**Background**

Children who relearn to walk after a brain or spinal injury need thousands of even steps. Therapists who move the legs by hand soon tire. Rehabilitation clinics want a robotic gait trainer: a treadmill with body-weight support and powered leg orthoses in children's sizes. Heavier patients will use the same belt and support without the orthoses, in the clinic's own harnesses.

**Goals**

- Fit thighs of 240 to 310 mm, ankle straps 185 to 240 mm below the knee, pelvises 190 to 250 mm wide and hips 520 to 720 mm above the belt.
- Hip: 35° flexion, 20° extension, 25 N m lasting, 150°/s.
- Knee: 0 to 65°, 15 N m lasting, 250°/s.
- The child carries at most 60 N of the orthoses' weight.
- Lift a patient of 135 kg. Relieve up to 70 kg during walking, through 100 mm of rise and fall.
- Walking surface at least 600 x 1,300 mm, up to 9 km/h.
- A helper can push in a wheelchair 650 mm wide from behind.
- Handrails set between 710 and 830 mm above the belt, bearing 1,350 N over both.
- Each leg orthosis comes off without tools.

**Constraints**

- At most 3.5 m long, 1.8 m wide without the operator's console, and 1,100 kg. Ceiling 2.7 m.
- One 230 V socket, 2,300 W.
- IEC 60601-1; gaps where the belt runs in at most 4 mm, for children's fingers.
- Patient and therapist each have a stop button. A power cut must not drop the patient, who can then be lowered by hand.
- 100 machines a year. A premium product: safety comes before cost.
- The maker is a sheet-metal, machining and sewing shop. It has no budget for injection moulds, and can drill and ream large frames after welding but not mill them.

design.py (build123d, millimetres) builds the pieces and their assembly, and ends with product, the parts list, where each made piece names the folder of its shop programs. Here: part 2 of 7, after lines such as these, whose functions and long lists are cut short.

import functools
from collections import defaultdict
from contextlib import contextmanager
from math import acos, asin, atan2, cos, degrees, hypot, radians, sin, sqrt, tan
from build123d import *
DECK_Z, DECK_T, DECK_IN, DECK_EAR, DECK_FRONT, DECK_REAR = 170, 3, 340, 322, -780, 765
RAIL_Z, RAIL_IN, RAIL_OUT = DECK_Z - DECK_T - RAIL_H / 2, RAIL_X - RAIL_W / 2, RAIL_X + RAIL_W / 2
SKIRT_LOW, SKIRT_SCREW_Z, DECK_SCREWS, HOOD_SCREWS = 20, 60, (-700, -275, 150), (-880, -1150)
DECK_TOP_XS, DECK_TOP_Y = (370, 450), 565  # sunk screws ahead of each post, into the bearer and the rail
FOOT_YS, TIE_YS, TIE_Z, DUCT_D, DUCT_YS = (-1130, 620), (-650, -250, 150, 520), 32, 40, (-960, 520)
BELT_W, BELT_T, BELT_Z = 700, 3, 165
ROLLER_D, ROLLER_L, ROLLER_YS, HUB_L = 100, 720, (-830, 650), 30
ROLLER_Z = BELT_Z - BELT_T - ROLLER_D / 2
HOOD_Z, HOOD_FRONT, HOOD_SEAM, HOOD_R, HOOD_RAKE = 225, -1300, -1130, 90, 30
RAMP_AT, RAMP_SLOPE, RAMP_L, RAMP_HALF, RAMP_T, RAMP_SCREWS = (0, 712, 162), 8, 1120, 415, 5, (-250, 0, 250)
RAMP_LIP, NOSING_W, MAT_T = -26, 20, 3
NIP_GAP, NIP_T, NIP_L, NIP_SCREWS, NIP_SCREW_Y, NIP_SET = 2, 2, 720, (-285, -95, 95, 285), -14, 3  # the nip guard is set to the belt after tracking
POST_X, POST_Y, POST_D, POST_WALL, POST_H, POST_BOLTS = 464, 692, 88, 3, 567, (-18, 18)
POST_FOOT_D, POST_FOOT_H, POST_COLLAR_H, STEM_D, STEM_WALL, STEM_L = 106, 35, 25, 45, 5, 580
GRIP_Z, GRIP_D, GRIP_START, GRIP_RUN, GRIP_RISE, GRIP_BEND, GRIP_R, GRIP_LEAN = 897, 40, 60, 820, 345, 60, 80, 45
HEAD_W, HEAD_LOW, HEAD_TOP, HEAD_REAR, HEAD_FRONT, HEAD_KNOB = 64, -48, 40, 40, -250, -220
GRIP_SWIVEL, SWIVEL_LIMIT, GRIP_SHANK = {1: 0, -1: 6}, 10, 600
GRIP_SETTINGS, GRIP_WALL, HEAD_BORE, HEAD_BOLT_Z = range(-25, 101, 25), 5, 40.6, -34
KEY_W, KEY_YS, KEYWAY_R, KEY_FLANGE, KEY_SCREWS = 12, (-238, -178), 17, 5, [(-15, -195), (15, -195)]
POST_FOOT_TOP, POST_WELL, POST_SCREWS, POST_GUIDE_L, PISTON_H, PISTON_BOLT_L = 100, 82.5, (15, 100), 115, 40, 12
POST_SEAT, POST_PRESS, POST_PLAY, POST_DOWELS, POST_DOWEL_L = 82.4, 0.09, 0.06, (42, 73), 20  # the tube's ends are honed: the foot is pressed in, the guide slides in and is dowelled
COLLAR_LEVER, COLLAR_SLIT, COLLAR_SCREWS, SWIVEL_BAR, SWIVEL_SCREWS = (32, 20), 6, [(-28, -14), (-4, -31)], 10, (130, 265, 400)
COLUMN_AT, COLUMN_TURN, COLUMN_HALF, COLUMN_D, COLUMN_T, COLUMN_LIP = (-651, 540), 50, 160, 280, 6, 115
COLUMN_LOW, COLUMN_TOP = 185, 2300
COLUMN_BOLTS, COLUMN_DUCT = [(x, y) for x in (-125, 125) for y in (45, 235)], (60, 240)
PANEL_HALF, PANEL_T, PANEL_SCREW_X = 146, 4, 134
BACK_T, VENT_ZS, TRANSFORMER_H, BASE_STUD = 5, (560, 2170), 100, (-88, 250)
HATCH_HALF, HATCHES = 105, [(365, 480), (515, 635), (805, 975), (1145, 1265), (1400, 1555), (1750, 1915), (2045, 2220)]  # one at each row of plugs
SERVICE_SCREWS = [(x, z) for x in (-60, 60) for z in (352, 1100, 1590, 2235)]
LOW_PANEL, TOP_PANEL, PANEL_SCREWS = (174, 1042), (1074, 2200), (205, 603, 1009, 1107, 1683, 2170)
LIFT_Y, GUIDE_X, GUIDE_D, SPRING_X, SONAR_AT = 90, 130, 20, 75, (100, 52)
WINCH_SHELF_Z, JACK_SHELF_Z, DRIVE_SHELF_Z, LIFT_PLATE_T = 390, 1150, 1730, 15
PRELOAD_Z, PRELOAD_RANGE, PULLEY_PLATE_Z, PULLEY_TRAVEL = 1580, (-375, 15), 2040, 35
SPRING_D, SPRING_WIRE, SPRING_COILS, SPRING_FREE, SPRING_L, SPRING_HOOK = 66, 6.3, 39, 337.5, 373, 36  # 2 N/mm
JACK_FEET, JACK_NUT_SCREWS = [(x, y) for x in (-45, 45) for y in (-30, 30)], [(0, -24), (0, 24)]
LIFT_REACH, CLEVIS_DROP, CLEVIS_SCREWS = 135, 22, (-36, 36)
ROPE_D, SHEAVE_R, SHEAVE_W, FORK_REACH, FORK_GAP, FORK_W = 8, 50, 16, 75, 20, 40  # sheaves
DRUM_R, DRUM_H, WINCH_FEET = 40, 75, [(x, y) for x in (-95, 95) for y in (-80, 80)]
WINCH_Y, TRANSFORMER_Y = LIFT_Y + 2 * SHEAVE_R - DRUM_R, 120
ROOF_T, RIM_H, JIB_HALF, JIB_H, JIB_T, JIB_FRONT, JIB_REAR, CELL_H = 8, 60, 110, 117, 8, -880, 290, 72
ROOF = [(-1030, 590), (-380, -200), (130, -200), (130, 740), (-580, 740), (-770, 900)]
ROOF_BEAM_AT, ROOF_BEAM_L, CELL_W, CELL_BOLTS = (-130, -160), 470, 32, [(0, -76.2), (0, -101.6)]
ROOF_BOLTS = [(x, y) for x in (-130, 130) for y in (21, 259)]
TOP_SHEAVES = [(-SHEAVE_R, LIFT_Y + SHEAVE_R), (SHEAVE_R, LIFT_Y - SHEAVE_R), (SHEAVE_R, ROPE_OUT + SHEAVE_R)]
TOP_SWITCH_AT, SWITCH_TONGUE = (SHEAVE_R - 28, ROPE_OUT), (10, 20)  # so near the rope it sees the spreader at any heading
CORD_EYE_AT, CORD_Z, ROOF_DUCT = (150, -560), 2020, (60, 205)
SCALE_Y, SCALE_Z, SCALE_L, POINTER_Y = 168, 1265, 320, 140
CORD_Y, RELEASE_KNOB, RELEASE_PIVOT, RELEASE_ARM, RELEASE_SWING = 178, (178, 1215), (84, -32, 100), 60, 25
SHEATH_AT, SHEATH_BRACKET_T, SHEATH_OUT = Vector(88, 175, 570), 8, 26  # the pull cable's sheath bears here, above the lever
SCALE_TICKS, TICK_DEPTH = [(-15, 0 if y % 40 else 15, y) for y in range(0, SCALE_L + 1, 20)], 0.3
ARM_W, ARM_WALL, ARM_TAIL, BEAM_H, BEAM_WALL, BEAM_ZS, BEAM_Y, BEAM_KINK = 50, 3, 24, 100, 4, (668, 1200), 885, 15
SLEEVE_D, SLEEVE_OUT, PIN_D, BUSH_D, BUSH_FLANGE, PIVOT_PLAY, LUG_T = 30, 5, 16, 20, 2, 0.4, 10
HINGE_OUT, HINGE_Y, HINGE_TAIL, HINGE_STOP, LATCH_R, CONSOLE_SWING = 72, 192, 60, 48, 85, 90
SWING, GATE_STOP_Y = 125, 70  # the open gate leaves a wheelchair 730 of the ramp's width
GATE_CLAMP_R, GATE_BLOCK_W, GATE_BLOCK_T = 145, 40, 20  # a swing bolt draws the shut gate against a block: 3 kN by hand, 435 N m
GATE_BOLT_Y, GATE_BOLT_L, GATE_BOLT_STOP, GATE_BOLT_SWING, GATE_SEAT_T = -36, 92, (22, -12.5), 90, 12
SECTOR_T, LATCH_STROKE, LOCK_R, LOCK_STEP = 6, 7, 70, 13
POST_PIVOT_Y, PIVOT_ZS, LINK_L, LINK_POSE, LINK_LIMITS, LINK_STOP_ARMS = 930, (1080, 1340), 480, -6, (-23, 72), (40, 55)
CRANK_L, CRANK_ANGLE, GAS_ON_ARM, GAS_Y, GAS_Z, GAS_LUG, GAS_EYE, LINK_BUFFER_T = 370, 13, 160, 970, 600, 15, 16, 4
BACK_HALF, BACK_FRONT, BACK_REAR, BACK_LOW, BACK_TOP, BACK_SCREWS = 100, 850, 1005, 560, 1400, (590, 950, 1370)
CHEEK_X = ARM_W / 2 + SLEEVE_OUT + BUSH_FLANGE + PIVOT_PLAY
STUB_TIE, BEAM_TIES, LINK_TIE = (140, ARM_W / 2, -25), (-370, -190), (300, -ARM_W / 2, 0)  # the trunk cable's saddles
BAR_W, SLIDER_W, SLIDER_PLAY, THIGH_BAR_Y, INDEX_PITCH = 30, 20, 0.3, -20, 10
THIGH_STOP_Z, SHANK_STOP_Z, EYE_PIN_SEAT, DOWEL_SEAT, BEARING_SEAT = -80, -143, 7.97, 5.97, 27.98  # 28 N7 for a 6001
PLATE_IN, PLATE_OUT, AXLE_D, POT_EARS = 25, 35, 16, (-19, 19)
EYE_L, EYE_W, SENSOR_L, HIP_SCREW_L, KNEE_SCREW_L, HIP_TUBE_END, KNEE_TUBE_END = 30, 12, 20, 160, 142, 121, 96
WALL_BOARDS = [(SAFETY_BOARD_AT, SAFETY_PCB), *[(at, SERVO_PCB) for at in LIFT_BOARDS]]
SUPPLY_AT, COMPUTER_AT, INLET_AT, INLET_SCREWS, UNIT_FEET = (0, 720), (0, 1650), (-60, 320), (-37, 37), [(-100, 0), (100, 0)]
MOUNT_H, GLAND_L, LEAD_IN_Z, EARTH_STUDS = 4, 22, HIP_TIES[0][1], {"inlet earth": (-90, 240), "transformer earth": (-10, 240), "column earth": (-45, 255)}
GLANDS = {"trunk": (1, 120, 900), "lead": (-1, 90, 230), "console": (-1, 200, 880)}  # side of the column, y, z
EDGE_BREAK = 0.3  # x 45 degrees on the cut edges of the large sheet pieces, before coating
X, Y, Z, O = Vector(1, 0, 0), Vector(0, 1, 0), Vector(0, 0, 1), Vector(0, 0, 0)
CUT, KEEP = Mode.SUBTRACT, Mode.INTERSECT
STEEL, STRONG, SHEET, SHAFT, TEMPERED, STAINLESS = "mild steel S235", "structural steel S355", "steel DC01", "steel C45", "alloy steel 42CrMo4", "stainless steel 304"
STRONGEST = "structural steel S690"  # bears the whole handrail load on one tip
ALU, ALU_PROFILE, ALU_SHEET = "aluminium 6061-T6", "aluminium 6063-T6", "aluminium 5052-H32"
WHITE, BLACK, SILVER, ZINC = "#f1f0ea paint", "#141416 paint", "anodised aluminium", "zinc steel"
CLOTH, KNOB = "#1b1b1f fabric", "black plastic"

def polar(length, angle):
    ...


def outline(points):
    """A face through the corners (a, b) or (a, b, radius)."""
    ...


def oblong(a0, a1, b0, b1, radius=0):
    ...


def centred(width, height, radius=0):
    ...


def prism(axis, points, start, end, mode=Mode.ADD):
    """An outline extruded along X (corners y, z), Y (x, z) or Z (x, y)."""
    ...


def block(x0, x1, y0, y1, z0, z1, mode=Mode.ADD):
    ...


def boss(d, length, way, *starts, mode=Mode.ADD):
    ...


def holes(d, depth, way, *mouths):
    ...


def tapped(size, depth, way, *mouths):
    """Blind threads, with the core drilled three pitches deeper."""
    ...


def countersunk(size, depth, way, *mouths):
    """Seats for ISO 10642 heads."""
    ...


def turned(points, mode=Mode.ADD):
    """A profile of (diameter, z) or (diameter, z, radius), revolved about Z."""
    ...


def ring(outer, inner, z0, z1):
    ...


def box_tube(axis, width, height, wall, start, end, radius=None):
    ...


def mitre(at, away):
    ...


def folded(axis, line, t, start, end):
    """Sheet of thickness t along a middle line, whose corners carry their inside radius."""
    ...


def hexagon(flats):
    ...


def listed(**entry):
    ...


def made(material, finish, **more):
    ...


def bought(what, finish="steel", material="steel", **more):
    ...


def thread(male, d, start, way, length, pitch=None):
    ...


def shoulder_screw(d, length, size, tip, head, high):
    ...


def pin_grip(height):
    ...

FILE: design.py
@bought("levelling foot 70 with stud M16, thread lock", "black plastic", grams=260, threads=[thread(True, 16, (0, 0, 14), Z, 36)])
def make_levelling_foot():
    with BuildPart() as p:
        turned([(0, 0), (70, 0), (70, 5), (26, 11), (16, 11), (16, 50), (0, 50)])
        prism(Z, hexagon(22), 11, 14)
    return p.part


def side_deck(side):
    edge, top = RAIL_OUT + DECK_T / 2, DECK_Z - DECK_T / 2
    with BuildPart() as p:
        folded(Y, [(side * 400, top), (side * edge, top, 6), (side * edge, SKIRT_LOW)], DECK_T, DECK_FRONT, DECK_REAR)
        plan = [(400, DECK_FRONT, 0), (DECK_IN, DECK_FRONT, 0), (DECK_IN, 580, 20), (DECK_EAR, 620, 30), (DECK_EAR, DECK_REAR, 35), (400, DECK_REAR, 0)]
        prism(Z, [(side * x, y, r) for x, y, r in plan], DECK_Z - DECK_T, DECK_Z)
        holes(7, DECK_T, X * side, *[(side * RAIL_OUT, y, SKIRT_SCREW_Z) for y in DECK_SCREWS])
        holes(14, DECK_T, -Z, *[(side * POST_X, POST_Y + y, DECK_Z) for y in POST_BOLTS])
        countersunk(4, DECK_T, -Z, *[(side * x, DECK_TOP_Y, DECK_Z) for x in DECK_TOP_XS])
        if side < 0:  # the column's foot passes here
            block(-RAIL_OUT - DECK_T, 8 - RAIL_OUT, 215, DECK_REAR, 0, DECK_Z, CUT)
    return p.part


@made(SHEET, WHITE)
def make_left_deck():
    return side_deck(1)


@made(SHEET, WHITE)
def make_right_deck():
    return side_deck(-1)


def skirt_blank():
    edge, front, rear = RAIL_OUT + DECK_T / 2, HOOD_FRONT + DECK_T / 2, DECK_FRONT - 2
    with BuildPart() as p:
        folded(Z, [(-edge, rear), (-edge, front, HOOD_R), (edge, front, HOOD_R), (edge, rear)], DECK_T, SKIRT_LOW, HOOD_Z)
        holes(7, 2 * edge + 4, X, *[(-edge - 2, y, SKIRT_SCREW_Z) for y in HOOD_SCREWS])
        prism(X, [(rear, DECK_Z + 2), (rear, HOOD_Z), (rear - HOOD_RAKE, HOOD_Z)], -edge - 2, edge + 2, CUT)
    return p.part


@made(SHEET, WHITE)
def make_hood_skirt():
    blank = skirt_blank()
    with BuildPart() as p:
        add(blank)
        rims = p.faces().filter_by(Axis.Z).edges()
        chamfer(rims.filter_by(lambda edge: edge.length > 2 * DECK_T), EDGE_BREAK)
    return p.part


@made(SHEET, WHITE)
def make_hood_top():
    top, rear = HOOD_Z - DECK_T / 2, DECK_FRONT - 4
    with BuildPart() as p:
        folded(X, [(HOOD_SEAM, top), (rear - 29, top, 4), (rear, DECK_Z + 2)], DECK_T, -RAIL_OUT, RAIL_OUT)
    return p.part


@made(SHEET, WHITE)
def make_hood_nose():
    front = HOOD_FRONT + DECK_T
    with BuildPart() as p:
        prism(Z, [(-RAIL_OUT, HOOD_SEAM - 1), (-RAIL_OUT, front, HOOD_R), (RAIL_OUT, front, HOOD_R), (RAIL_OUT, HOOD_SEAM - 1)], HOOD_Z - DECK_T, HOOD_Z)
    return p.part


@made(STEEL, WHITE)
def make_ramp_bar():
    with BuildPart() as p:
        block(-RAIL_IN, RAIL_IN, 2, 47, -RAMP_T - 20, -RAMP_T)
        holes(5, 20, -Z, *[(x, 30, -RAMP_T) for x in RAMP_SCREWS])
    return p.part


@made(STEEL, WHITE)
def make_ramp():
    edge = RAMP_HALF - RAMP_T / 2
    with BuildPart() as p:
        folded(Y, [(-edge, 30), (-edge, -RAMP_T / 2, 6), (edge, -RAMP_T / 2, 6), (edge, 30)], RAMP_T, 70, RAMP_L)
        block(20 - RAMP_HALF, RAMP_HALF - 20, RAMP_LIP, 70, -RAMP_T, 0)  # carries the nip guard and backs the side decks' ears
        for x in NIP_SCREWS:
            prism(Z, oblong(x - 2.5, x + 2.5, NIP_SCREW_Y - NIP_SET - 2.5, NIP_SCREW_Y + NIP_SET + 2.5, 2.5), -RAMP_T, 0, CUT)
        countersunk(5, RAMP_T, -Z, *[(x, 30) for x in RAMP_SCREWS])
    return p.part


@made("rubber NR", "#2c2a28 rubber")
def make_ramp_mat():
    side = [(DECK_EAR - 3, RAMP_LIP + NOSING_W + NIP_SET), (DECK_EAR - 3, 16), (RAMP_HALF - 20, 16), (RAMP_HALF - 20, RAMP_L)]
    with BuildPart() as p:
        prism(Z, side + [(-x, y) for x, y in side[::-1]], 0, MAT_T)
    return p.part


@made(ALU, SILVER)
def make_ramp_nosing():  # clamps the nip guard to the ramp's lip
    with BuildPart() as p:
        block(3 - DECK_EAR, DECK_EAR - 3, RAMP_LIP, RAMP_LIP + NOSING_W, 0, MAT_T)
        countersunk(4, MAT_T, -Z, *[(x, NIP_SCREW_Y, MAT_T) for x in NIP_SCREWS])
    return p.part


RAMP_SEAT = Pos(RAMP_AT) * Rot(-RAMP_SLOPE, 0, 0)


@made(STAINLESS, "stainless steel")
def make_nip_guard():  # its whole edge lies within 4 of the belt (IEC 60601-1, children's fingers)
    roller = (RAMP_SEAT.inverse() * Pos(0, ROLLER_YS[1], ROLLER_Z)).position
    edge = roller.Y + sqrt((ROLLER_D / 2 + BELT_T + NIP_GAP) ** 2 - (roller.Z + RAMP_T + NIP_T) ** 2)
    with BuildPart() as p:
        prism(Z, oblong(-NIP_L / 2, NIP_L / 2, edge, NIP_SCREW_Y + 10, 3), -RAMP_T - NIP_T, -RAMP_T)
        holes(5.4, NIP_T, -Z, *[(x, NIP_SCREW_Y, -RAMP_T) for x in NIP_SCREWS])
    return p.part


@bought("self-clinching nut M4 for 2 mm stainless sheet", threads=[thread(False, 4, Z * -1.4, Z, 3.4)])
def make_clinch_nut():
    with BuildPart() as p:
        turned([(4, -1.4), (5.45, -1.4), (5.45, 0), (7.9, 0), (7.9, 2), (4, 2)])
    return p.part


# ================================================================ handrails
POST_BORE, POST_TUBE_L = POST_D - 2 * POST_WALL, POST_H - POST_FOOT_H - POST_COLLAR_H
FOOT_SPIGOT, GUIDE_SPIGOT = POST_SEAT + POST_PRESS, POST_SEAT - POST_PLAY
COLLAR_Z, STEM_BORE = POST_H - POST_COLLAR_H, STEM_D + 0.1
GUIDE_LOW, STEM_LOW = COLLAR_Z - POST_GUIDE_L, GRIP_Z - DECK_Z + HEAD_TOP - STEM_L
STEM_RANGE = [POST_FOOT_TOP - STEM_LOW, GUIDE_LOW - STEM_LOW - PISTON_H]  # at its lowest the head leaves 25 for fingers


def foot_blank():
    with BuildPart() as p:
        turned([(0, 0), (POST_FOOT_D, 0), (POST_FOOT_D, 6), (POST_D + 6, POST_FOOT_H), (FOOT_SPIGOT, POST_FOOT_H), (FOOT_SPIGOT, POST_FOOT_TOP - 1), (FOOT_SPIGOT - 2, POST_FOOT_TOP), (0, POST_FOOT_TOP)])
    return p.part


@made(ALU, SILVER)
def make_post_foot():
    blank = foot_blank()
    with BuildPart() as p:
        add(blank)
        prism(Z, centred(26, 62, 13), POST_WELL, POST_FOOT_TOP, CUT)
        holes(13.5, POST_WELL, Z, *[(0, y) for y in POST_BOLTS])
        tapped(6, 12, -Z, Z * POST_WELL)
    return p.part


@made(STEEL, WHITE)
def make_post_tube():
    with BuildPart() as p:
        ring(POST_D, POST_BORE, 0, POST_TUBE_L)
        holes(POST_SEAT, POST_FOOT_TOP - POST_FOOT_H + 1, Z, O)
        holes(POST_SEAT, POST_GUIDE_L + 1, -Z, Z * POST_TUBE_L)
        holes(6.6, 6, -Y, *[(0, POST_D / 2, z) for z in [POST_TUBE_L - z for z in POST_SCREWS] + [z - POST_FOOT_H for z in SWIVEL_SCREWS]])
        holes(8, 6, -Y, *[(0, POST_D / 2, POST_TUBE_L - z) for z in POST_DOWELS])
    return p.part


@made(STEEL, ZINC)
def make_swivel_bar():  # the piston's notch meets it at both ends of the swivel
    with BuildPart() as p:
        block(-SWIVEL_BAR / 2, SWIVEL_BAR / 2, -SWIVEL_BAR, 0, POST_FOOT_TOP + 2, GUIDE_LOW - 2)
        holes(6, SWIVEL_BAR, -Y, *[Z * z for z in SWIVEL_SCREWS])
    return p.part


@made(ALU, SILVER)
def make_post_guide():
    bore = STEM_D + 1
    with BuildPart() as p:
        turned([(bore, -POST_GUIDE_L), (GUIDE_SPIGOT - 2, -POST_GUIDE_L), (GUIDE_SPIGOT, 1 - POST_GUIDE_L), (GUIDE_SPIGOT, 0), (bore, 0)])
        tapped(8, 18, -Z, *COLLAR_SCREWS)
        tapped(6, 11, -Y, *[(0, POST_SEAT / 2, -z) for z in POST_SCREWS])
        holes(EYE_PIN_SEAT, 22, -Y, *[(0, POST_SEAT / 2, -z) for z in POST_DOWELS])
    return p.part


@bought("hardened and ground dowel pin with extractor thread ISO 8735, 8 x 20")
def make_post_dowel():
    with BuildPart() as p:
        boss(8, POST_DOWEL_L, -Z, O)
        holes(4.2, 10, -Z, O)
    return p.part


def collar_blank():
    with BuildPart() as p:
        turned([(STEM_BORE + 1, 0), (POST_D, 0), (POST_D, POST_COLLAR_H - 1), (POST_D - 2, POST_COLLAR_H), (STEM_BORE + 1, POST_COLLAR_H), (STEM_BORE, POST_COLLAR_H - 0.5), (STEM_BORE, 0.5)])
    return p.part


@made(ALU, SILVER)
def make_post_collar():  # a slit clamp: the lever's 7.5 kN hold the stem with about 250 N m
    x, y = COLLAR_LEVER
    blank = collar_blank()
    with BuildPart() as p:
        add(blank)
        block(0, POST_D, -COLLAR_SLIT / 2, COLLAR_SLIT / 2, 0, POST_COLLAR_H, CUT)
        prism(Z, oblong(x - 17, POST_D, y, POST_D, 6.5), 0, POST_COLLAR_H, CUT)  # the lever's seat
        holes(11, y, -Y, (x, y, POST_COLLAR_H / 2))
        holes(10, POST_D / 2, -Y, (x, 0, POST_COLLAR_H / 2))
        holes(9, POST_COLLAR_H, Z, *COLLAR_SCREWS)
        holes(14, 10, -Z, *[(*at, POST_COLLAR_H) for at in COLLAR_SCREWS])
    return p.part


@made(STRONGEST, "chrome")
def make_post_stem():
    with BuildPart() as p:
        ring(STEM_D, STEM_D - 2 * STEM_WALL, -STEM_L, 0)
        holes(10.5, STEM_D, -Y, (0, STEM_D / 2, HEAD_BOLT_Z - HEAD_TOP))
        holes(6, 8, Y, (0, -STEM_D / 2, PISTON_H / 2 - STEM_L))
    return p.part


@made("acetal (POM)", "white plastic")
def make_stem_piston():  # guides the stem's foot in the post
    flank = [Vector(SWIVEL_BAR / 2, y).rotate(Axis.Z, -SWIVEL_LIMIT) for y in (27, 50)]
    notch = [(at.X, at.Y, 6.2) for at in flank]
    with BuildPart() as p:
        ring(POST_BORE - 0.6, STEM_BORE, 0, PISTON_H)
        prism(Z, notch + [(-x, y, r) for x, y, r in notch[::-1]], 0, PISTON_H, CUT)
        holes(8.1, 22, Y, (0, -POST_BORE / 2, PISTON_H / 2))
        holes(14, 8, -Y, (0, 0.2 - STEM_D / 2 - PISTON_BOLT_L, PISTON_H / 2))
    return p.part


@bought("shoulder screw 8 x 12, thread M6 x 6, 12.9, thread lock", threads=[thread(True, 6, Z * -PISTON_BOLT_L, -Z, 6)])
def make_piston_bolt():
    return shoulder_screw(8, PISTON_BOLT_L, 6, 6, 13, 5)


POST_STRUT = "gas spring 18/8, stroke 300, 110 N, with eye and stud M6"  # bears the head and rail while the clamp is open


@bought(POST_STRUT, BLACK, grams=230)
def make_post_gas_cylinder():
    with BuildPart() as p:
        prism(Y, oblong(-9, 9, -25, 9, 8), -5, 5)
        boss(18, 440, -Z, Z * -20)
        holes(8.1, 340, Z, Z * -460)
        holes(10.1, 10, Y, Y * -5)
    return p.part


@bought(POST_STRUT, "chrome", grams=150, threads=[thread(True, 6, O, -Z, 10)])
def make_post_gas_rod():
    with BuildPart() as p:
        turned([(0, -10), (6, -10), (6, 0), (8, 0), (8, 390), (0, 390)])
    return p.part


HEAD_SEAT = STEM_D - 0.06  # pressed on the stem, so that the rail cannot wag
HEAD_SECTION = [(-HEAD_W / 2, HEAD_LOW, 5), (HEAD_W / 2, HEAD_LOW, 5), (HEAD_W / 2, HEAD_TOP, 9), (-HEAD_W / 2, HEAD_TOP, 9)]


@made(ALU_PROFILE, WHITE)
def make_post_head():
    with BuildPart() as p:
        prism(Y, HEAD_SECTION, HEAD_FRONT, HEAD_REAR)
        holes(HEAD_BORE, HEAD_REAR - HEAD_FRONT, Y, (0, HEAD_FRONT))
        holes(HEAD_SEAT, HEAD_TOP - HEAD_LOW, Z, (0, 0, HEAD_LOW))
        prism(Z, oblong(-KEY_W / 2, KEY_W / 2, *KEY_YS, KEY_W / 2), HEAD_LOW, 0, CUT)
        tapped(5, 12, Z, *[(*at, HEAD_LOW) for at in KEY_SCREWS])
        holes(10, 22, -Y, (0, HEAD_REAR, HEAD_BOLT_Z))
    return p.part


@made(SHAFT, ZINC)
def make_rail_key():  # keeps the rail from rolling and from coming out
    half = KEY_W / 2 - 0.05
    with BuildPart() as p:
        prism(Z, oblong(-22, 22, KEY_YS[0] - 2, KEY_YS[1] + 2, 4), HEAD_LOW - KEY_FLANGE, HEAD_LOW)
        prism(Z, oblong(-half, half, KEY_YS[0] + 0.05, KEY_YS[1] - 0.05, half), HEAD_LOW, -KEYWAY_R - 0.1)
        holes(8, 40, Z, (0, HEAD_KNOB, HEAD_LOW - KEY_FLANGE))
        holes(8.5, 18, Z, (0, HEAD_KNOB, HEAD_LOW - KEY_FLANGE))
        holes(5.5, KEY_FLANGE, -Z, *[(*at, HEAD_LOW) for at in KEY_SCREWS])
    return p.part


GRIP_WAY = Vector(0, -cos(radians(GRIP_BEND)), sin(radians(GRIP_BEND)))
GRIP_TIP = Vector(0, -GRIP_RUN) + GRIP_WAY * GRIP_RISE


KEYWAY_YS = (KEY_YS[0] + STEM_D / 2 - 2, KEY_YS[1] + GRIP_START + GRIP_SETTINGS[-1])


@made(STRONG, BLACK)
def make_handrail():
    with BuildPart() as p:
        with BuildLine():
            FilletPolyline((0, -GRIP_SHANK, 0), (0, -GRIP_RUN, 0), GRIP_TIP, radius=GRIP_R)
        with BuildSketch(Plane.XZ.offset(GRIP_SHANK)):
            Circle(GRIP_D / 2)
            Circle(GRIP_D / 2 - GRIP_WALL, mode=CUT)
        sweep()
    return p.part


@made(STRONGEST, "chrome")
def make_rail_shank():
    with BuildPart() as p:
        boss(GRIP_D, GRIP_SHANK, -Y, O)
        holes(GRIP_D - 2 * GRIP_WALL, GRIP_SHANK, -Y, O)
        for lean in (-GRIP_LEAN, GRIP_LEAN):  # a keyway for either hand, with holes for the wing knob's point
            way = -Z.rotate(Axis.Y, lean)
            extrude(Rot(0, lean, 0) * Pos(Z * -KEYWAY_R) * outline(oblong(-KEY_W / 2, KEY_W / 2, *KEYWAY_YS, KEY_W / 2)), 5, dir=way, mode=CUT)
            holes(5.8, 6, -way, *[Y * (HEAD_KNOB + GRIP_START + out) + way * (GRIP_D / 2) for out in GRIP_SETTINGS])
    return p.part


def tube_plug(outer, bore):  # two ribs squeeze into the bore
    ribs = [corner for z in (-10, -5) for corner in ((bore - 1, z), (bore + 0.1, z + 2), (bore + 0.1, z + 3), (bore - 1, z + 3))]
    with BuildPart() as p:
        turned([(0, -12), (bore - 1, -12), *ribs, (bore - 1, 0), (outer, 0), (outer, 3, 2), (0, 3)])
    return p.part


@bought("ribbed tube plug 40", KNOB, "LDPE")
def make_handrail_plug():
    return tube_plug(GRIP_D, GRIP_D - 2 * GRIP_WALL)


@bought("ribbed tube plug 45", "chrome", "ABS")
def make_stem_plug():
    return tube_plug(STEM_D, STEM_D - 2 * STEM_WALL)


@bought("ribbed hole plug 40", "white plastic", "LDPE")
def make_head_plug():
    return tube_plug(46, HEAD_BORE)


@bought("wing knob with stud M8 x 40 and dog point", KNOB, "PA6", grams=38, threads=[thread(True, 8, O, -Z, 40)])
def make_wing_knob():
    with BuildPart() as p:
        turned([(0, -43), (5.5, -43), (5.5, -40), (8, -40), (8, 0), (20, 0), (20, 20), (0, 20)])
        prism(Y, [(-8, 6), (8, 6), (30, 16, 3), (30, 26, 3), (-30, 26, 3), (-30, 16, 3)], -5, 5)
    return p.part


STOP_X, STOP_Y = 42, -640


@made("PA12", "#d3281c plastic")
def make_stop_clamp():
    with BuildPart() as p:
        boss(GRIP_D + 8, 24, Y, (0, -12))
        boss(32, 30, Z, (STOP_X, 0, -40))
        block(0, STOP_X - 8, -8, 8, -24, -10)
        block(-38, -20, -12, 12, -7, 7)
        holes(GRIP_D, 24, Y, (0, -12))
        holes(26.5, 40, Z, (STOP_X, 0, -37))
        holes(16.5, 3, Z, (STOP_X, 0, -40))
        block(-38, -15, -12, 12, -1, 1, CUT)
        holes(4.5, 14, Z, (-31, 0, -7))
    return p.part


@listed(bought="ISO4032 M4")
def make_clamp_nut():
    with BuildPart() as p:
        prism(Z, hexagon(7), 0, 3.2)
        holes(4, 3.2, Z, O)
    return p.part


HAND_STOP = "emergency stop button 16 mm with ring nut, two NC contacts, 24 V 2 A"


@bought(HAND_STOP, "#d3281c plastic", "ABS", threads=[thread(False, 16, O, Z, 5, 1)])
def make_stop_button_nut():
    with BuildPart() as p:
        ring(24, 16, 0, 5)
    return p.part


@bought(HAND_STOP, "#d3281c plastic", "ABS", grams=90, threads=[thread(True, 16, O, -Z, 8, 1)])
def make_stop_button():
    with BuildPart() as p:
        turned([(0, -8), (16, -8), (16, 0), (26, 0), (26, 32), (34, 34), (34, 48, 2), (28, 48), (28, 55), (18, 55), (18, 58), (30, 58), (30, 70, 4), (0, 70)])
    return p.part


# ================================================================ column
COLUMN = Pos(*COLUMN_AT) * Rot(0, 0, COLUMN_TURN)
COLUMN_IN = COLUMN_HALF - COLUMN_T
FOOT_LOW, FOOT_TOP = TIE_Z + 10, DECK_Z - 20


def in_column(x, y):
    return (COLUMN.inverse() * Pos(x, y)).position


def at_rail(x, gap=0):
    """The column's y at which its line x meets the frame tube."""
    return (COLUMN_AT[0] + RAIL_OUT + gap + x * cos(radians(COLUMN_TURN))) / sin(radians(COLUMN_TURN))


FOOT_PLAN = [(-COLUMN_HALF, at_rail(-COLUMN_HALF)), (COLUMN_HALF, at_rail(COLUMN_HALF)), (COLUMN_HALF, COLUMN_D), (-COLUMN_HALF, COLUMN_D)]
FOOT_STUD = (-40, 220)


@made(STEEL, WHITE)
def make_outrigger_sole():
    with BuildPart() as p:
        prism(Z, FOOT_PLAN, -10, 0)
        holes(16, 10, -Z, FOOT_STUD)
    return p.part


@made(STEEL, WHITE)
def make_outrigger_top():
    with BuildPart() as p:
        prism(Z, FOOT_PLAN, 0, 20)
        holes(12, 20, Z, *COLUMN_BOLTS)
        holes(DUCT_D, 20, Z, COLUMN_DUCT)
    return p.part


def outrigger_wall(x):
    with BuildPart() as p:
        block(-5, 5, -330, COLUMN_D, 0, FOOT_TOP - FOOT_LOW)
        mitre((0, at_rail(x), 0), polar(1, -COLUMN_TURN))
    return p.part


@made(STEEL, WHITE)
def make_outrigger_front():
    return outrigger_wall(5 - COLUMN_HALF)


@made(STEEL, WHITE)
def make_outrigger_rear():
    return outrigger_wall(COLUMN_HALF - 5)


@made(STEEL, WHITE)
def make_outrigger_end():
    with BuildPart() as p:
        block(10 - COLUMN_HALF, COLUMN_HALF - 10, -10, 0, 0, FOOT_TOP - FOOT_LOW)
    return p.part


@made(STEEL, WHITE)
def make_column_base():
    with BuildPart() as p:
        prism(Z, oblong(-COLUMN_HALF, COLUMN_HALF, 0, COLUMN_D, 14), 0, 15)
        holes(13.5, 15, Z, *COLUMN_BOLTS)
        holes(DUCT_D, 15, Z, COLUMN_DUCT)
        holes(8, 15, Z, (0, TRANSFORMER_Y))
        holes(5, 15, Z, BASE_STUD)
    return p.part


PORT_D, THERAPIST_STOP = 25, (225, 1150)


def column_side(side):
    web, near, far = side * (COLUMN_HALF - COLUMN_T / 2), COLUMN_T / 2, COLUMN_D - COLUMN_T / 2
    with BuildPart() as p:
        folded(Z, [(side * COLUMN_LIP, near), (web, near, 8), (web, far, 8), (side * COLUMN_LIP, far)], COLUMN_T, COLUMN_LOW, COLUMN_TOP)
        holes(5, COLUMN_D, Y, *[(side * PANEL_SCREW_X, 0, z) for z in PANEL_SCREWS])
        holes(9, COLUMN_T, X * side, *[(side * COLUMN_IN, LIFT_Y + y, DRIVE_SHELF_Z - LIFT_PLATE_T / 2) for y in SHELF_SCREWS])
        holes(PORT_D, COLUMN_T, X * side, *[(side * COLUMN_IN, y, z) for wall, y, z in GLANDS.values() if wall == side])
        if side > 0:
            holes(16, COLUMN_T, X, (COLUMN_IN, CORD_Y, CORD_Z))
        else:
            low, top = (PRELOAD_Z + end - LIFT_PLATE_T / 2 for end in PRELOAD_RANGE)
            prism(X, oblong(POINTER_Y - 3.5, POINTER_Y + 3.5, low - 5, top + 5, 3.5), -COLUMN_HALF, -COLUMN_IN, CUT)
            holes(12, COLUMN_T, -X, (-COLUMN_IN, *RELEASE_KNOB))
            holes(22.3, COLUMN_T, -X, (-COLUMN_IN, *THERAPIST_STOP))  # IEC 60947-5-1 panel hole
    return p.part


@made(STEEL, WHITE)
def make_column_front_side():
    return column_side(-1)


@made(STEEL, WHITE)
def make_column_rear_side():
    return column_side(1)


@made(STEEL, WHITE)
def make_column_transom():
    with BuildPart() as p:
        block(-PANEL_HALF, PANEL_HALF, -6, 0, 0, TOP_PANEL[0] - LOW_PANEL[1] - 6)
    return p.part


@made(STEEL, WHITE)
def make_column_brow():
    with BuildPart() as p:
        block(-PANEL_HALF, PANEL_HALF, -6, 0, 0, COLUMN_TOP - TOP_PANEL[1] - 3)
    return p.part


@made(STEEL, WHITE)
def make_roof_block():
    with BuildPart() as p:
        block(-15, 15, -15, 15, -20, 0)
        holes(12, 20, -Z, O)
    return p.part

@made(STEEL, WHITE)
def make_winch_shelf():
    with BuildPart() as p:
        prism(Z, [(-COLUMN_IN, 60), (COLUMN_IN, 60), (COLUMN_IN, 215), (110, 215), (110, 245), (80, 245), (80, 215, 5), (-80, 215, 5), (-80, 245), (-110, 245), (-110, 215), (-COLUMN_IN, 215)], -10, 0)
        holes(8, 10, -Z, *[(x, WINCH_Y + y) for x, y in WINCH_FEET])
    return p.part


@made(STEEL, WHITE)
def make_jack_shelf():
    with BuildPart() as p:
        block(-COLUMN_IN, COLUMN_IN, -60, 70, -10, 0)
        holes(11, 10, -Z, (-GUIDE_X, 0), (GUIDE_X, 0))
        holes(9, 10, -Z, *JACK_FEET)
        holes(30, 10, -Z, O)
    return p.part


def frosted_panel(low, top):
    with BuildPart() as p:
        prism(Y, oblong(-PANEL_HALF, PANEL_HALF, low, top, 3), -PANEL_T, 0)
        holes(7, PANEL_T, -Y, *[(x, 0, z) for x in (-PANEL_SCREW_X, PANEL_SCREW_X) for z in PANEL_SCREWS if low < z < top])
    return p.part


@made("acrylic", "#c9d0dc plastic")
def make_lower_panel():
    return frosted_panel(*LOW_PANEL)


@made("acrylic", "#c9d0dc plastic")
def make_upper_panel():
    return frosted_panel(*TOP_PANEL)


@bought("large washer ISO 7093 for M5", "chrome")
def make_panel_washer():
    with BuildPart() as p:
        ring(15, 5.3, 0, 1)
    return p.part


@made(STEEL, WHITE)
def make_back_panel():  # carries the electrics
    x, z = INLET_AT
    with BuildPart() as p:
        prism(Y, oblong(-PANEL_HALF, PANEL_HALF, LOW_PANEL[0], COLUMN_TOP - 2, 3), 0, BACK_T)
        block(x - 30.4, x + 30.4, 0, BACK_T, z - 17.4, z + 17.4, CUT)
        holes(4, BACK_T, Y, *[(x + a, 0, z) for a in INLET_SCREWS], *[(a, 0, b) for a, b in SERVICE_SCREWS])
        holes(6, BACK_T, Y, *[(x, 0, z) for x in (-PANEL_SCREW_X, PANEL_SCREW_X) for z in PANEL_SCREWS])
        holes(3, BACK_T, Y, *[(x + a, 0, z + b) for (x, z), size in WALL_BOARDS for a, b in board_holes(size)])
        holes(5, BACK_T, Y, *[(x + a, 0, z + b) for x, z in (SUPPLY_AT, COMPUTER_AT) for a, b in UNIT_FEET], *[(x, 0, z) for x, z in EARTH_STUDS.values()])
        for low, top in HATCHES:
            prism(Y, oblong(-HATCH_HALF, HATCH_HALF, low, top, 15), 0, BACK_T, CUT)
    return p.part


@made(ALU_SHEET, WHITE)
def make_service_cover():  # comes off by itself, and lays every plug bare
    with BuildPart() as p:
        prism(Y, oblong(-HATCH_HALF - 15, HATCH_HALF + 15, HATCHES[0][0] - 21, HATCHES[-1][1] + 25, 6), 0, 2)
        holes(5.5, 2, Y, *[(x, 0, z) for x, z in SERVICE_SCREWS])
        with BuildSketch(Plane.XZ):  # air comes in under the supply and leaves at the top
            with Locations(*[(0, z) for z in VENT_ZS]), GridLocations(16, 1, 12, 1):
                SlotOverall(80, 6, rotation=90)
        extrude(amount=-2, mode=CUT)
    return p.part


@bought("threaded fairlead M16 x 1.5 for cord to 6", "white plastic", "PA6", threads=[thread(True, 16, O, -Z, 8, 1.5)])
def make_cord_fairlead():
    with BuildPart() as p:
        turned([(7, -8, 3), (16, -8), (16, 0), (22, 0), (22, 4, 1.5), (7, 4, 3)])
    return p.part


PULL_CABLE = "pull cable with ball knob 32 and panel bush M12 x 1, stroke 26"


@bought(PULL_CABLE, "chrome", grams=30, threads=[thread(True, 12, O, -Z, 14, 1)])
def make_release_bush():
    with BuildPart() as p:
        boss(12, 34, Z, Z * -14)
        prism(Z, hexagon(19), 0, 5)
        holes(6.06, 34, Z, Z * -14)
    return p.part


@bought(PULL_CABLE, KNOB, "bakelite", grams=35)
def make_release_knob():
    with BuildPart() as p:
        turned([(0, -14), (6, -14), (6, 20), (14, 20), (14, 30), (0, 30)])
        with Locations(Z * 38):
            Sphere(16)
    return p.part


@made(STEEL, WHITE)
def make_sheath_bracket():
    wall = COLUMN_IN - SHEATH_AT.X
    with BuildPart() as p:
        prism(Z, [(-10, -9, 4), (wall, -30), (wall, 9), (-10, 9, 4)], -SHEATH_BRACKET_T, 0)
        holes(8, SHEATH_BRACKET_T, -Z, O)
    return p.part


@bought("Bowden cable adjuster M8 x 26 for a 5 mm sheath", ZINC, threads=[thread(True, 8, Z * -8, -Z, 26)])
def make_sheath_adjuster():  # takes up the wire's slack
    with BuildPart() as p:
        prism(Z, hexagon(10), -8, 0)
        boss(8, 34, -Z, O)
        holes(2.5, 34, -Z, O)
    return p.part


@bought("ball knob 12 with neck 6 x 11 and stud M4 x 8", "#e8681e plastic", "PA6", threads=[thread(True, 4, Z * -11, -Z, 8)])
def make_load_pointer():
    with BuildPart() as p:
        turned([(0, -19), (4, -19), (4, -11), (6, -11), (6, 0), (12, 0, 2), (12, 10, 5.5), (0, 10)])
    return p.part


@made(ALU_SHEET, SILVER)
def make_load_scale():
    with BuildPart() as p:
        prism(Z, oblong(-20, 20, -10, SCALE_L + 10, 3), 0, 1)
        for start, end, y in SCALE_TICKS:
            prism(X, [(y - TICK_DEPTH, 1), (y, 1 - TICK_DEPTH), (y + TICK_DEPTH, 1)], start, end, CUT)
    return p.part


# ================================================================ weight support
@bought("ground guide shaft 20 h6 x 1150, ends tapped M10", "chrome", threads=[thread(False, 10, O, Z, 25), thread(False, 10, Z * (COLUMN_TOP - JACK_SHELF_Z), -Z, 25)])
def make_guide_rod():
    with BuildPart() as p:
        boss(GUIDE_D, COLUMN_TOP - JACK_SHELF_Z, Z, O)
        holes(10, 25, Z, O, Z * (COLUMN_TOP - JACK_SHELF_Z - 25))
    return p.part


@bought("shaft collar 20 with buffer face", "blackened steel", grams=90, threads=[thread(False, 8, (0, -10, 7.5), -Y, 10)])
def make_stop_collar():
    with BuildPart() as p:
        ring(40, GUIDE_D, 0, 15)
        holes(8, 21, -Y, Z * 7.5)
    return p.part


def spring_plate():
    prism(Z, oblong(-150, 150, -48, 64, 10), -LIFT_PLATE_T, 0)
    holes(24, LIFT_PLATE_T, -Z, (-GUIDE_X, 0), (GUIDE_X, 0))
    holes(10, LIFT_PLATE_T, -Z, (-SPRING_X, 0), (SPRING_X, 0))


@made(STEEL, ZINC)
def make_preload_plate():
    with BuildPart() as p:
        spring_plate()
        holes(32.5, LIFT_PLATE_T, -Z, O)
        holes(6, LIFT_PLATE_T, -Z, *JACK_NUT_SCREWS)
        tapped(4, 9, X, (-150, POINTER_Y - LIFT_Y, -LIFT_PLATE_T / 2))
    return p.part


@made(ALU, SILVER)
def make_pulley_plate():
    with BuildPart() as p:
        spring_plate()
        countersunk(12, LIFT_PLATE_T, Z, (0, 0, -LIFT_PLATE_T))
        holes(6.6, LIFT_PLATE_T, -Z, *[(0, y) for y in CLEVIS_SCREWS])
    return p.part


SHIM_T, SHELF_SCREWS = 1.5, (-28, 28)
SHELF_HALF = COLUMN_IN - SHIM_T


@made(SHEET, ZINC)
def make_shelf_shim():  # fills the gap that lets the shelf down the welded column
    with BuildPart() as p:
        prism(X, oblong(-45, 45, -LIFT_PLATE_T, 15, 3), -SHIM_T / 2, SHIM_T / 2)
        holes(10, SHIM_T, X, *[(-SHIM_T / 2, y, -LIFT_PLATE_T / 2) for y in SHELF_SCREWS])
    return p.part


@made(STEEL, ZINC)
def make_drive_shelf():
    with BuildPart() as p:
        block(-SHELF_HALF, SHELF_HALF, -50, 75, -LIFT_PLATE_T, 0)
        for side in (1, -1):
            holes(20.5, LIFT_PLATE_T, -Z, (side * GUIDE_X, 0))
            holes(SPRING_D + 4, LIFT_PLATE_T, -Z, (side * SPRING_X, 0))
            holes(18, LIFT_PLATE_T, -Z, (side * SONAR_AT[0], SONAR_AT[1]))
            holes(6.6, LIFT_PLATE_T, -Z, *[(side * (PLATE_IN + 5), y) for y in (-15, 15)])
            tapped(8, 16, X * -side, *[(side * SHELF_HALF, y, -LIFT_PLATE_T / 2) for y in SHELF_SCREWS])
    return p.part


LIFT_EYE_Z = PULLEY_PLATE_Z - LIFT_PLATE_T - CLEVIS_DROP
LIFT_PIVOT_Z = LIFT_EYE_Z - LIFT_REACH
BUFFER_H, TOP_COLLAR_Z = 8, PULLEY_PLATE_Z + PULLEY_TRAVEL + 3
BRACKET_TOP = PULLEY_PLATE_Z - PULLEY_TRAVEL - LIFT_PLATE_T - BUFFER_H - LIFT_PIVOT_Z


@bought("polyurethane buffer 16 x 8, 92 Shore A, with stud M5 x 10", "black rubber", "polyurethane", threads=[thread(True, 5, O, -Z, 10)])
def make_lift_buffer():  # takes the springs' pull when the rope is slack
    with BuildPart() as p:
        turned([(0, -10), (5, -10), (5, 0), (16, 0), (16, BUFFER_H, 1), (0, BUFFER_H)])
    return p.part


@made(STEEL, ZINC)
def make_stop_sleeve():  # backs the top collar against the roof when the whole patient hangs
    with BuildPart() as p:
        ring(25, GUIDE_D + 0.4, 0, COLUMN_TOP - TOP_COLLAR_Z - 15.3)
    return p.part


@made(ALU, SILVER)
def make_drive_bracket():
    foot = DRIVE_SHELF_Z - LIFT_PIVOT_Z
    with BuildPart() as p:
        prism(X, [(-25, foot), (25, foot), (10, BRACKET_TOP), (-10, BRACKET_TOP)], -5, 5)
        tapped(5, 12, -Z, Z * BRACKET_TOP)
        holes(12, 10, X, (-5, 0, 0))
        tapped(6, 13, Z, (0, -15, foot), (0, 15, foot))
    return p.part


@made(ALU, SILVER)
def make_drive_clevis():
    with BuildPart() as p:
        prism(X, [(-44, 0), (44, 0), (44, -11), (14, -11, 5), (14, -35, 12), (-14, -35, 12), (-14, -11, 5), (-44, -11)], -BAR_W / 2, BAR_W / 2)
        block(-EYE_W / 2 - 0.2, EYE_W / 2 + 0.2, -25, 25, -40, -11, CUT)
        holes(EYE_PIN_SEAT, BAR_W, X, (-BAR_W / 2, 0, -CLEVIS_DROP))
        holes(6, 11, -Z, *[(0, y) for y in CLEVIS_SCREWS])
    return p.part


@made("spring steel", "blackened steel")
def make_main_spring():
    with BuildPart() as p:
        ring(SPRING_D, SPRING_D - 2 * SPRING_WIRE, 0, SPRING_L)
    return p.part


JACK = "self-locking worm gearbox with DC motor 48 V 200 W, encoder and lead screw Tr20 x 4"


@bought(JACK, "grey paint", "aluminium", grams=4200, threads=[thread(False, 8, at, -Z, 16) for at in JACK_FEET])
def make_preload_motor():
    with BuildPart() as p:
        prism(Z, centred(116, 84, 8), -80, 0)
        boss(64, 130, -Z, (24, 0, -80))
        holes(20.1, 50, -Z, O)
        holes(8, 16, -Z, *JACK_FEET)
    return p.part


@bought(JACK, grams=1250)
def make_preload_screw():
    with BuildPart() as p:
        boss(20, 530, Z, (0, 0, -50))
    return p.part


@bought(JACK, "bronze", "phosphor bronze", grams=300)
def make_preload_nut():
    with BuildPart() as p:
        turned([(20.1, -30), (32, -30), (32, 0), (62, 0), (62, 10), (20.1, 10)])
        holes(6.6, 10, Z, *JACK_NUT_SCREWS)
    return p.part


# Its lever opens a spring-closed clutch between worm wheel and drum; a centrifugal brake then lets the patient down at 0.1 m/s, without power.
WINCH = "patient hoist winch 150 kg, self-locking worm gearbox, braked hand release, DC motor 48 V 250 W with encoder"


@bought(WINCH, "grey paint", "aluminium", grams=11000, threads=[thread(False, 12, (-SHEAVE_R, -78, DRUM_H), Y, 8, 1)])
def make_winch():
    with BuildPart() as p:
        prism(Z, centred(222, 184, 8), 0, 8)
        prism(X, oblong(-62, 62, 8, 145, 12), 6, 84)
        block(-111, -103, -30, 30, 8, 105)
        block(-SHEAVE_R - 15, 15 - SHEAVE_R, -78, -70, 8, 95)
        boss(70, 140, Z, (45, -20, 145))
        holes(20.1, 140, X, (-111, 0, DRUM_H))
        holes(12, 8, Y, (-SHEAVE_R, -78, DRUM_H))
        holes(9, 8, Z, *WINCH_FEET)
        holes(12.06, 20, -X, RELEASE_PIVOT)
        for side, angle in ((-1, 0), (1, RELEASE_SWING)):  # the lever's stops
            boss(8, 8, X, Vector(RELEASE_PIVOT) + Vector(0, 35, side * 12).rotate(Axis.X, angle))
    return p.part


@bought(WINCH, "#d3281c paint", grams=70)
def make_release_lever():
    with BuildPart() as p:
        prism(X, oblong(-10, RELEASE_ARM + 20, -8, 8, 7), 1, 7)
        boss(12, 21, X, X * -20)
        holes(6, 7, X, Y * RELEASE_ARM, Y * (RELEASE_ARM + 12))
    return p.part


@bought(WINCH, ZINC, grams=2600)
def make_winch_drum():
    core = 2 * DRUM_R - ROPE_D
    with BuildPart() as p:
        turned([(0, -60), (20, -60), (20, -52), (124, -52), (124, -48), (core, -48), (core, 48), (124, 48), (124, 52), (20, 52), (20, 79), (0, 79)])
    return p.part


@made(ALU, SILVER)
def make_rope_sheave():
    half, root, rim = SHEAVE_W / 2, 2 * SHEAVE_R - ROPE_D, 2 * SHEAVE_R + 10
    with BuildPart() as p:
        turned([(BEARING_SEAT, -half), (rim, -half), (rim, -4.5), (root, -4.5, 4.5), (root, 4.5, 4.5), (rim, 4.5), (rim, half), (BEARING_SEAT + 1, half), (BEARING_SEAT, half - 0.5)])
    return p.part


@made(ALU, SILVER)
def make_sheave_fork():
    half, gap = FORK_W / 2, FORK_GAP / 2
    with BuildPart() as p:
        prism(Y, [(-half, -18), (-gap, -18), (-gap, 59, 5), (gap, 59, 5), (gap, -18), (half, -18), (half, FORK_REACH), (-half, FORK_REACH)], -16, 16)
        holes(12.05, 10, -X, (half, 0, 0))
        holes(10, 10, X, (-half, 0, 0))
        holes(12, 18, -Z, (0, 0, FORK_REACH))
    return p.part


@bought("shear-beam strain-gauge load cell 5 kN, 130 x 32 x 32", "stainless steel", "stainless steel", grams=900)
def make_rope_load_cell():  # the rope's level pull runs along it and isn't measured
    with BuildPart() as p:
        block(-CELL_W / 2, CELL_W / 2, -115, 15, 0, CELL_W)
        holes(13, CELL_W, Z, O, *CELL_BOLTS)
    return p.part


@made(STEEL, WHITE)
def make_cell_block():
    with BuildPart() as p:
        block(-20, 20, -116, -60, CELL_W, CELL_H)
        holes(12, CELL_H, Z, *CELL_BOLTS)
    return p.part


@bought("ultrasonic position sensor M18 x 1, 12 V, analogue output", "nickel", "brass", grams=60, threads=[thread(True, 18, (0, 0, -25), Z, 50, 1)])
def make_ultrasonic_sensor():
    with BuildPart() as p:
        boss(18, 50, Z, (0, 0, -25))
        prism(Z, hexagon(24), 0, 4)
    return p.part


@bought("optical proximity switch M12 x 1, range 10 to 200, 12 V, NC", "nickel", "brass", grams=25, threads=[thread(True, 12, (0, 0, -22), Z, 40, 1)])
def make_proximity_switch():
    with BuildPart() as p:
        boss(12, 40, Z, (0, 0, -22))
        prism(Z, hexagon(17), 0, 4)
    return p.part


@made(STEEL, WHITE)
def make_roof():
    with BuildPart() as p:
        prism(Z, [(*tuple(in_column(x, y))[:2], 12) for x, y in ROOF], 0, ROOF_T)
        holes(13.5, ROOF_T, Z, *ROOF_BOLTS)
        holes(11, ROOF_T, Z, (-GUIDE_X, LIFT_Y), (GUIDE_X, LIFT_Y))
        holes(10, ROOF_T, Z, CORD_EYE_AT)
        holes(DUCT_D, ROOF_T, Z, ROOF_DUCT)
        for (x, y), front in zip(TOP_SHEAVES, (62, 62, 119)):
            prism(Z, oblong(x - 33, x + 33, y - front, y + 62, 8), 0, ROOF_T, CUT)
        (x, y), (reach, half) = TOP_SWITCH_AT, SWITCH_TONGUE
        prism(Z, oblong(x - half, x + reach, y - half, y + half, 8), 0, ROOF_T)
        holes(12, ROOF_T, Z, TOP_SWITCH_AT)
    return p.part


@made(STEEL, WHITE)
def make_jib():
    edge, top = JIB_HALF - JIB_T / 2, JIB_H - JIB_T / 2
    with BuildPart() as p:
        folded(Y, [(-edge, 0), (-edge, top, 12), (edge, top, 12), (edge, 0)], JIB_T, JIB_FRONT, JIB_REAR)
        holes(13.5, JIB_T, -Z, *[(x, y, JIB_H) for x, y in TOP_SHEAVES[:2]])
    return p.part


@made(STEEL, WHITE)
def make_jib_cap():
    with BuildPart() as p:
        prism(Y, [(-JIB_HALF, 0), (JIB_HALF, 0), (JIB_HALF, JIB_H, 20), (-JIB_HALF, JIB_H, 20)], -2, 2)
    return p.part


def inset(points, by):
    """The corners of an anticlockwise outline, moved inward."""
    spots, moved = [Vector(*p[:2]) for p in points], []
    for k, here in enumerate(spots):
        before, after = (here - spots[k - 1]).normalized(), (spots[(k + 1) % len(spots)] - here).normalized()
        spot = here + Z.cross(before + after) * (by / (1 + before.dot(after)))
        moved.append((spot.X, spot.Y, *[r - (by if before.cross(after).Z > 0 else -by) for r in points[k][2:]]))
    return moved


def roof_rim(first):
    """Half of the rim: three corners, from the middle of one side to the middle of another."""
    corners = [Vector(inset(ROOF, 6)[(first + k) % 6]) for k in range(-1, 4)]
    start, end = ((a + b) / 2 + (b - a).normalized() * 0.25 for a, b in (corners[:2], corners[:2:-1]))
    with BuildPart() as p:
        folded(Z, [start, *[(c.X, c.Y, 6) for c in corners[1:4]], end], 4, 0, RIM_H)
    return p.part


@made(STEEL, WHITE)
def make_front_rim():
    return roof_rim(0)


@made(STEEL, WHITE)
def make_rear_rim():
    return roof_rim(3)


@made(STEEL, WHITE)
def make_roof_beam():
    with BuildPart() as p:
        box_tube(X, ARM_W, BEAM_H, BEAM_WALL, -ROOF_BEAM_L / 2, ROOF_BEAM_L / 2)
    return p.part


# ================================================================ swing arm, back post, parallelogram
HINGE = COLUMN * Pos(COLUMN_HALF + HINGE_OUT, HINGE_Y)
CONSOLE_HINGE = COLUMN * Pos(-COLUMN_HALF - HINGE_OUT, HINGE_Y) * Rot(0, 0, 180)
SHUT = BEAM_KINK - COLUMN_TURN
STUB_L = (BEAM_Y - HINGE.position.Y) / sin(radians(BEAM_KINK))
KINK_X = HINGE.position.X + STUB_L * cos(radians(BEAM_KINK))
STOP_GAP = (ARM_W + PIN_D) / 2
HINGE_STOPS = [Vector(-HINGE_STOP, STOP_GAP).rotate(Axis.Z, SHUT), Vector(-HINGE_STOP, -STOP_GAP).rotate(Axis.Z, SHUT + CONSOLE_SWING)]
GATE_STOP, GATE_FACE = Vector(GATE_STOP_Y, STOP_GAP).rotate(Axis.Z, SHUT + SWING), ARM_W / 2
GATE_BOLT_Z = pin_grip(BEAM_H) / 2 + GATE_SEAT_T + GAS_EYE / 2
LINK_STOPS = [Vector(0, POST_PIVOT_Y, PIVOT_ZS[0]) + Vector(0, -arm, side * (STOP_GAP + LINK_BUFFER_T)).rotate(Axis.X, -rise) for side, rise, arm in zip((-1, 1), LINK_LIMITS, LINK_STOP_ARMS)]
CRANK = polar(CRANK_L, CRANK_ANGLE)
NOSE_L, NOSE_ANGLE = hypot(LINK_L - CRANK.X, CRANK.Y), degrees(atan2(CRANK.Y, LINK_L - CRANK.X))
HOLDER_Y, HOLDER_DROP = POST_PIVOT_Y - polar(LINK_L, LINK_POSE).X, polar(LINK_L, LINK_POSE).Y
LOCK_AT = (HOLDER_Y + LOCK_R, PIVOT_ZS[1] + HOLDER_DROP)


@made(STEEL, WHITE)
def make_hinge_lug():
    with BuildPart() as p:
        prism(Z, [(-HINGE_OUT, -74), (22, -74, 15), (22, 72, 30), (-HINGE_OUT, 72)], -LUG_T / 2, LUG_T / 2)
        holes(PIN_D + 0.2, LUG_T, Z, *[at - Z * (LUG_T / 2) for at in (O, *HINGE_STOPS)])
    return p.part


@made(STEEL, WHITE)
def make_gate_lug():
    with BuildPart() as p:
        prism(Z, [(-HINGE_OUT, -74), (24, -22, 22), (24, 88, 40), (-50, 88, 15), (-HINGE_OUT, 72)], -LUG_T / 2, LUG_T / 2)
        holes(PIN_D + 0.2, LUG_T, Z, *[at - Z * (LUG_T / 2) for at in (O, GATE_STOP)])
    return p.part


@made(STEEL, WHITE)
def make_latch_lug():
    tip = GATE_CLAMP_R + GATE_BLOCK_W / 2 + 6
    nose = [Vector(at).rotate(Axis.Z, SHUT) for at in ((tip, -GATE_FACE - GATE_BLOCK_T - 6), (tip, 6 - GATE_FACE), (LATCH_R + 25, 0))]
    with BuildPart() as p:
        prism(Z, [(-HINGE_OUT, -74), *[(at.X, at.Y, 6) for at in nose], (LATCH_R + 20, 18, 20), (22, 72, 30), (-HINGE_OUT, 72)], -LUG_T / 2, LUG_T / 2)
        holes(PIN_D + 0.2, LUG_T, Z, Z * (-LUG_T / 2))
        holes(16, LUG_T, Z, (LATCH_R, 0, -LUG_T / 2))
    return p.part


@made(STEEL, WHITE)
def make_gate_block():  # the shut gate's stop; it also spaces the lower fork's lugs for welding
    half = pin_grip(BEAM_H) / 2 - LUG_T
    with BuildPart() as p:
        block(-GATE_BLOCK_W / 2, GATE_BLOCK_W / 2, -GATE_BLOCK_T, 0, -half, half)
    return p.part


@made(STEEL, WHITE)
def make_gate_ear():  # the swing bolt turns into its slot
    with BuildPart() as p:
        prism(Y, oblong(-30, 16, -40, GATE_BOLT_Z + 22, 6), 0, LUG_T)
        prism(Y, oblong(-6, 30, GATE_BOLT_Z - 7, GATE_BOLT_Z + 7, 6), 0, LUG_T, CUT)
    return p.part


@made(STEEL, WHITE)
def make_gate_bolt_seat():
    with BuildPart() as p:
        prism(Z, oblong(-18, 32, -23, 14, 6), -GATE_SEAT_T, 0)
        holes(10, GATE_SEAT_T, -Z, O)
        holes(8, GATE_SEAT_T, -Z, GATE_BOLT_STOP)
    return p.part


@bought("swing bolt M12 x 92, 8.8, eye 12 x 16", ZINC, threads=[thread(True, 12, Y * GATE_BOLT_L, -Y, 40)])
def make_gate_bolt():
    with BuildPart() as p:
        boss(25, GAS_EYE, Z, Z * (-GAS_EYE / 2))
        boss(12, GATE_BOLT_L, Y, O)
        holes(12.1, GAS_EYE, Z, Z * (-GAS_EYE / 2))
    return p.part


@bought("star knob DIN 6336, 63 with a steel bush M12", KNOB, "PA6", grams=70, threads=[thread(False, 12, O, Z, 26)])
def make_gate_knob():
    with BuildPart() as p:
        turned([(12, 0), (26, 0), (26, 20), (63, 24, 2), (63, 40, 5), (0, 40), (0, 26), (12, 26)])
        holes(20, 40, Z, *[polar(36, 360 / 7 * k) for k in range(7)])
    return p.part


def index_sector(radius, angles):
    """Sits round a pivot's sleeve; the plunger's pin rides on it from hole to hole."""
    first, last, rim = min(angles), max(angles), radius + 13
    ends = [polar(rim, angle + side * degrees(asin(12 / rim))) for side, angle in ((-1, first), (1, last))]
    with BuildPart() as p:
        with BuildSketch():
            with BuildLine():
                ThreePointArc(ends[0], polar(rim, (first + last) / 2), ends[1])
                Polyline(ends[1], polar(12, last + 90), polar(12, first - 90), ends[0])
            make_face()
            Circle(22)
        extrude(amount=SECTOR_T)
        holes(SLEEVE_D + 0.2, SECTOR_T, Z, O)
        holes(10.2, SECTOR_T, Z, *[polar(radius, angle) for angle in angles])
    return p.part


@made(STEEL, WHITE)
def make_latch_sector():  # latches the gate shut and open
    return index_sector(LATCH_R, (-SHUT, -SHUT - SWING))


@made(STEEL, WHITE)
def make_lock_sector():  # locks the parallelogram for parking and for a change of legs
    return index_sector(LOCK_R, [180 - rise for rise in range(LINK_LIMITS[1], LINK_LIMITS[0], -LOCK_STEP)])


def tube_cap(height, wall):
    with BuildPart() as p:
        prism(X, centred(ARM_W - 2 * wall - 0.2, height - 2 * wall - 0.2, wall), -3, 0)
    return p.part


@made(STEEL, WHITE)
def make_arm_cap():
    return tube_cap(ARM_W, ARM_WALL)


@made(STEEL, WHITE)
def make_beam_cap():
    return tube_cap(BEAM_H, BEAM_WALL)


def pivot_sleeve(height):
    half = height / 2 + SLEEVE_OUT
    with BuildPart() as p:
        turned([(BUSH_D + 1, -half), (SLEEVE_D - 0.2, -half), (SLEEVE_D - 0.2, half), (BUSH_D + 1, half), (BUSH_D, half - 0.5), (BUSH_D, 0.5 - half)])
    return p.part


@made(STEEL, WHITE)
def make_long_sleeve():
    return pivot_sleeve(BEAM_H)


@made(STEEL, WHITE)
def make_short_sleeve():
    return pivot_sleeve(ARM_W)


@made(STEEL, WHITE)
def make_swing_stub():
    with BuildPart() as p:
        box_tube(X, ARM_W, BEAM_H, BEAM_WALL, -HINGE_TAIL, STUB_L + 20)
        mitre((STUB_L, 0, 0), polar(1, -BEAM_KINK / 2))
        holes(SLEEVE_D, BEAM_H, -Z, (0, 0, BEAM_H / 2))
        holes(3, BEAM_WALL, -Y, STUB_TIE)
    return p.part


@made(STEEL, WHITE)
def make_swing_beam():
    with BuildPart() as p:
        box_tube(X, ARM_W, BEAM_H, BEAM_WALL, -20, -CHEEK_X - LUG_T - KINK_X)
        mitre(O, polar(-1, BEAM_KINK / 2))
        holes(3, BEAM_WALL, -Y, (BEAM_TIES[0] - KINK_X, ARM_W / 2, 0))
        holes(3, BEAM_WALL, Z, (BEAM_TIES[1] - KINK_X, 0, -BEAM_H / 2))
    return p.part


@made(STEEL, WHITE)
def make_post_cheek():
    with BuildPart() as p:
        block(-LUG_T / 2, LUG_T / 2, BACK_FRONT + 4, BACK_REAR - 10, BACK_LOW, BACK_TOP)
        holes(22, LUG_T, X, (-LUG_T / 2, GAS_Y, GAS_Z))  # lets the gas spring's bolt in
        holes(PIN_D + 0.2, LUG_T, X, *[at - X * (LUG_T / 2) for at in LINK_STOPS + [Vector(0, POST_PIVOT_Y, z) for z in PIVOT_ZS]])
    return p.part


@made(STEEL, WHITE)
def make_post_spine():
    with BuildPart() as p:
        block(2 - BACK_HALF, BACK_HALF - 2, -10, 0, BACK_LOW, BACK_TOP)
        for side in (1, -1):
            tapped(5, 12, X * -side, *[(side * (BACK_HALF - 2), -5, z) for z in BACK_SCREWS])
    return p.part


@made(STEEL, WHITE)
def make_post_lid():
    with BuildPart() as p:
        prism(Z, [(CHEEK_X + LUG_T, BACK_FRONT + 3), (BACK_HALF - 3, BACK_FRONT + 3, 16), (BACK_HALF - 3, BACK_REAR - 10), (CHEEK_X + LUG_T, BACK_REAR - 10)], -2, 2)
    return p.part


def post_cover(side):
    with BuildPart() as p:
        folded(Z, [(side * CHEEK_X, BACK_FRONT + 1), (side * (BACK_HALF - 1), BACK_FRONT + 1, 3), (side * (BACK_HALF - 1), BACK_REAR + 4)], 2, BACK_LOW, BACK_TOP)
        holes(5.5, 2, X * -side, *[(side * BACK_HALF, BACK_REAR - 5, z) for z in BACK_SCREWS])
        for z in BEAM_ZS if side < 0 else ():
            block(-BACK_HALF, 10 - BACK_HALF, BACK_FRONT, BACK_REAR + 4, z - BEAM_H / 2 - 2, z + BEAM_H / 2 + 2, CUT)
    return p.part


@made(SHEET, WHITE)
def make_left_post_cover():
    return post_cover(1)


@made(SHEET, WHITE)
def make_right_post_cover():
    return post_cover(-1)
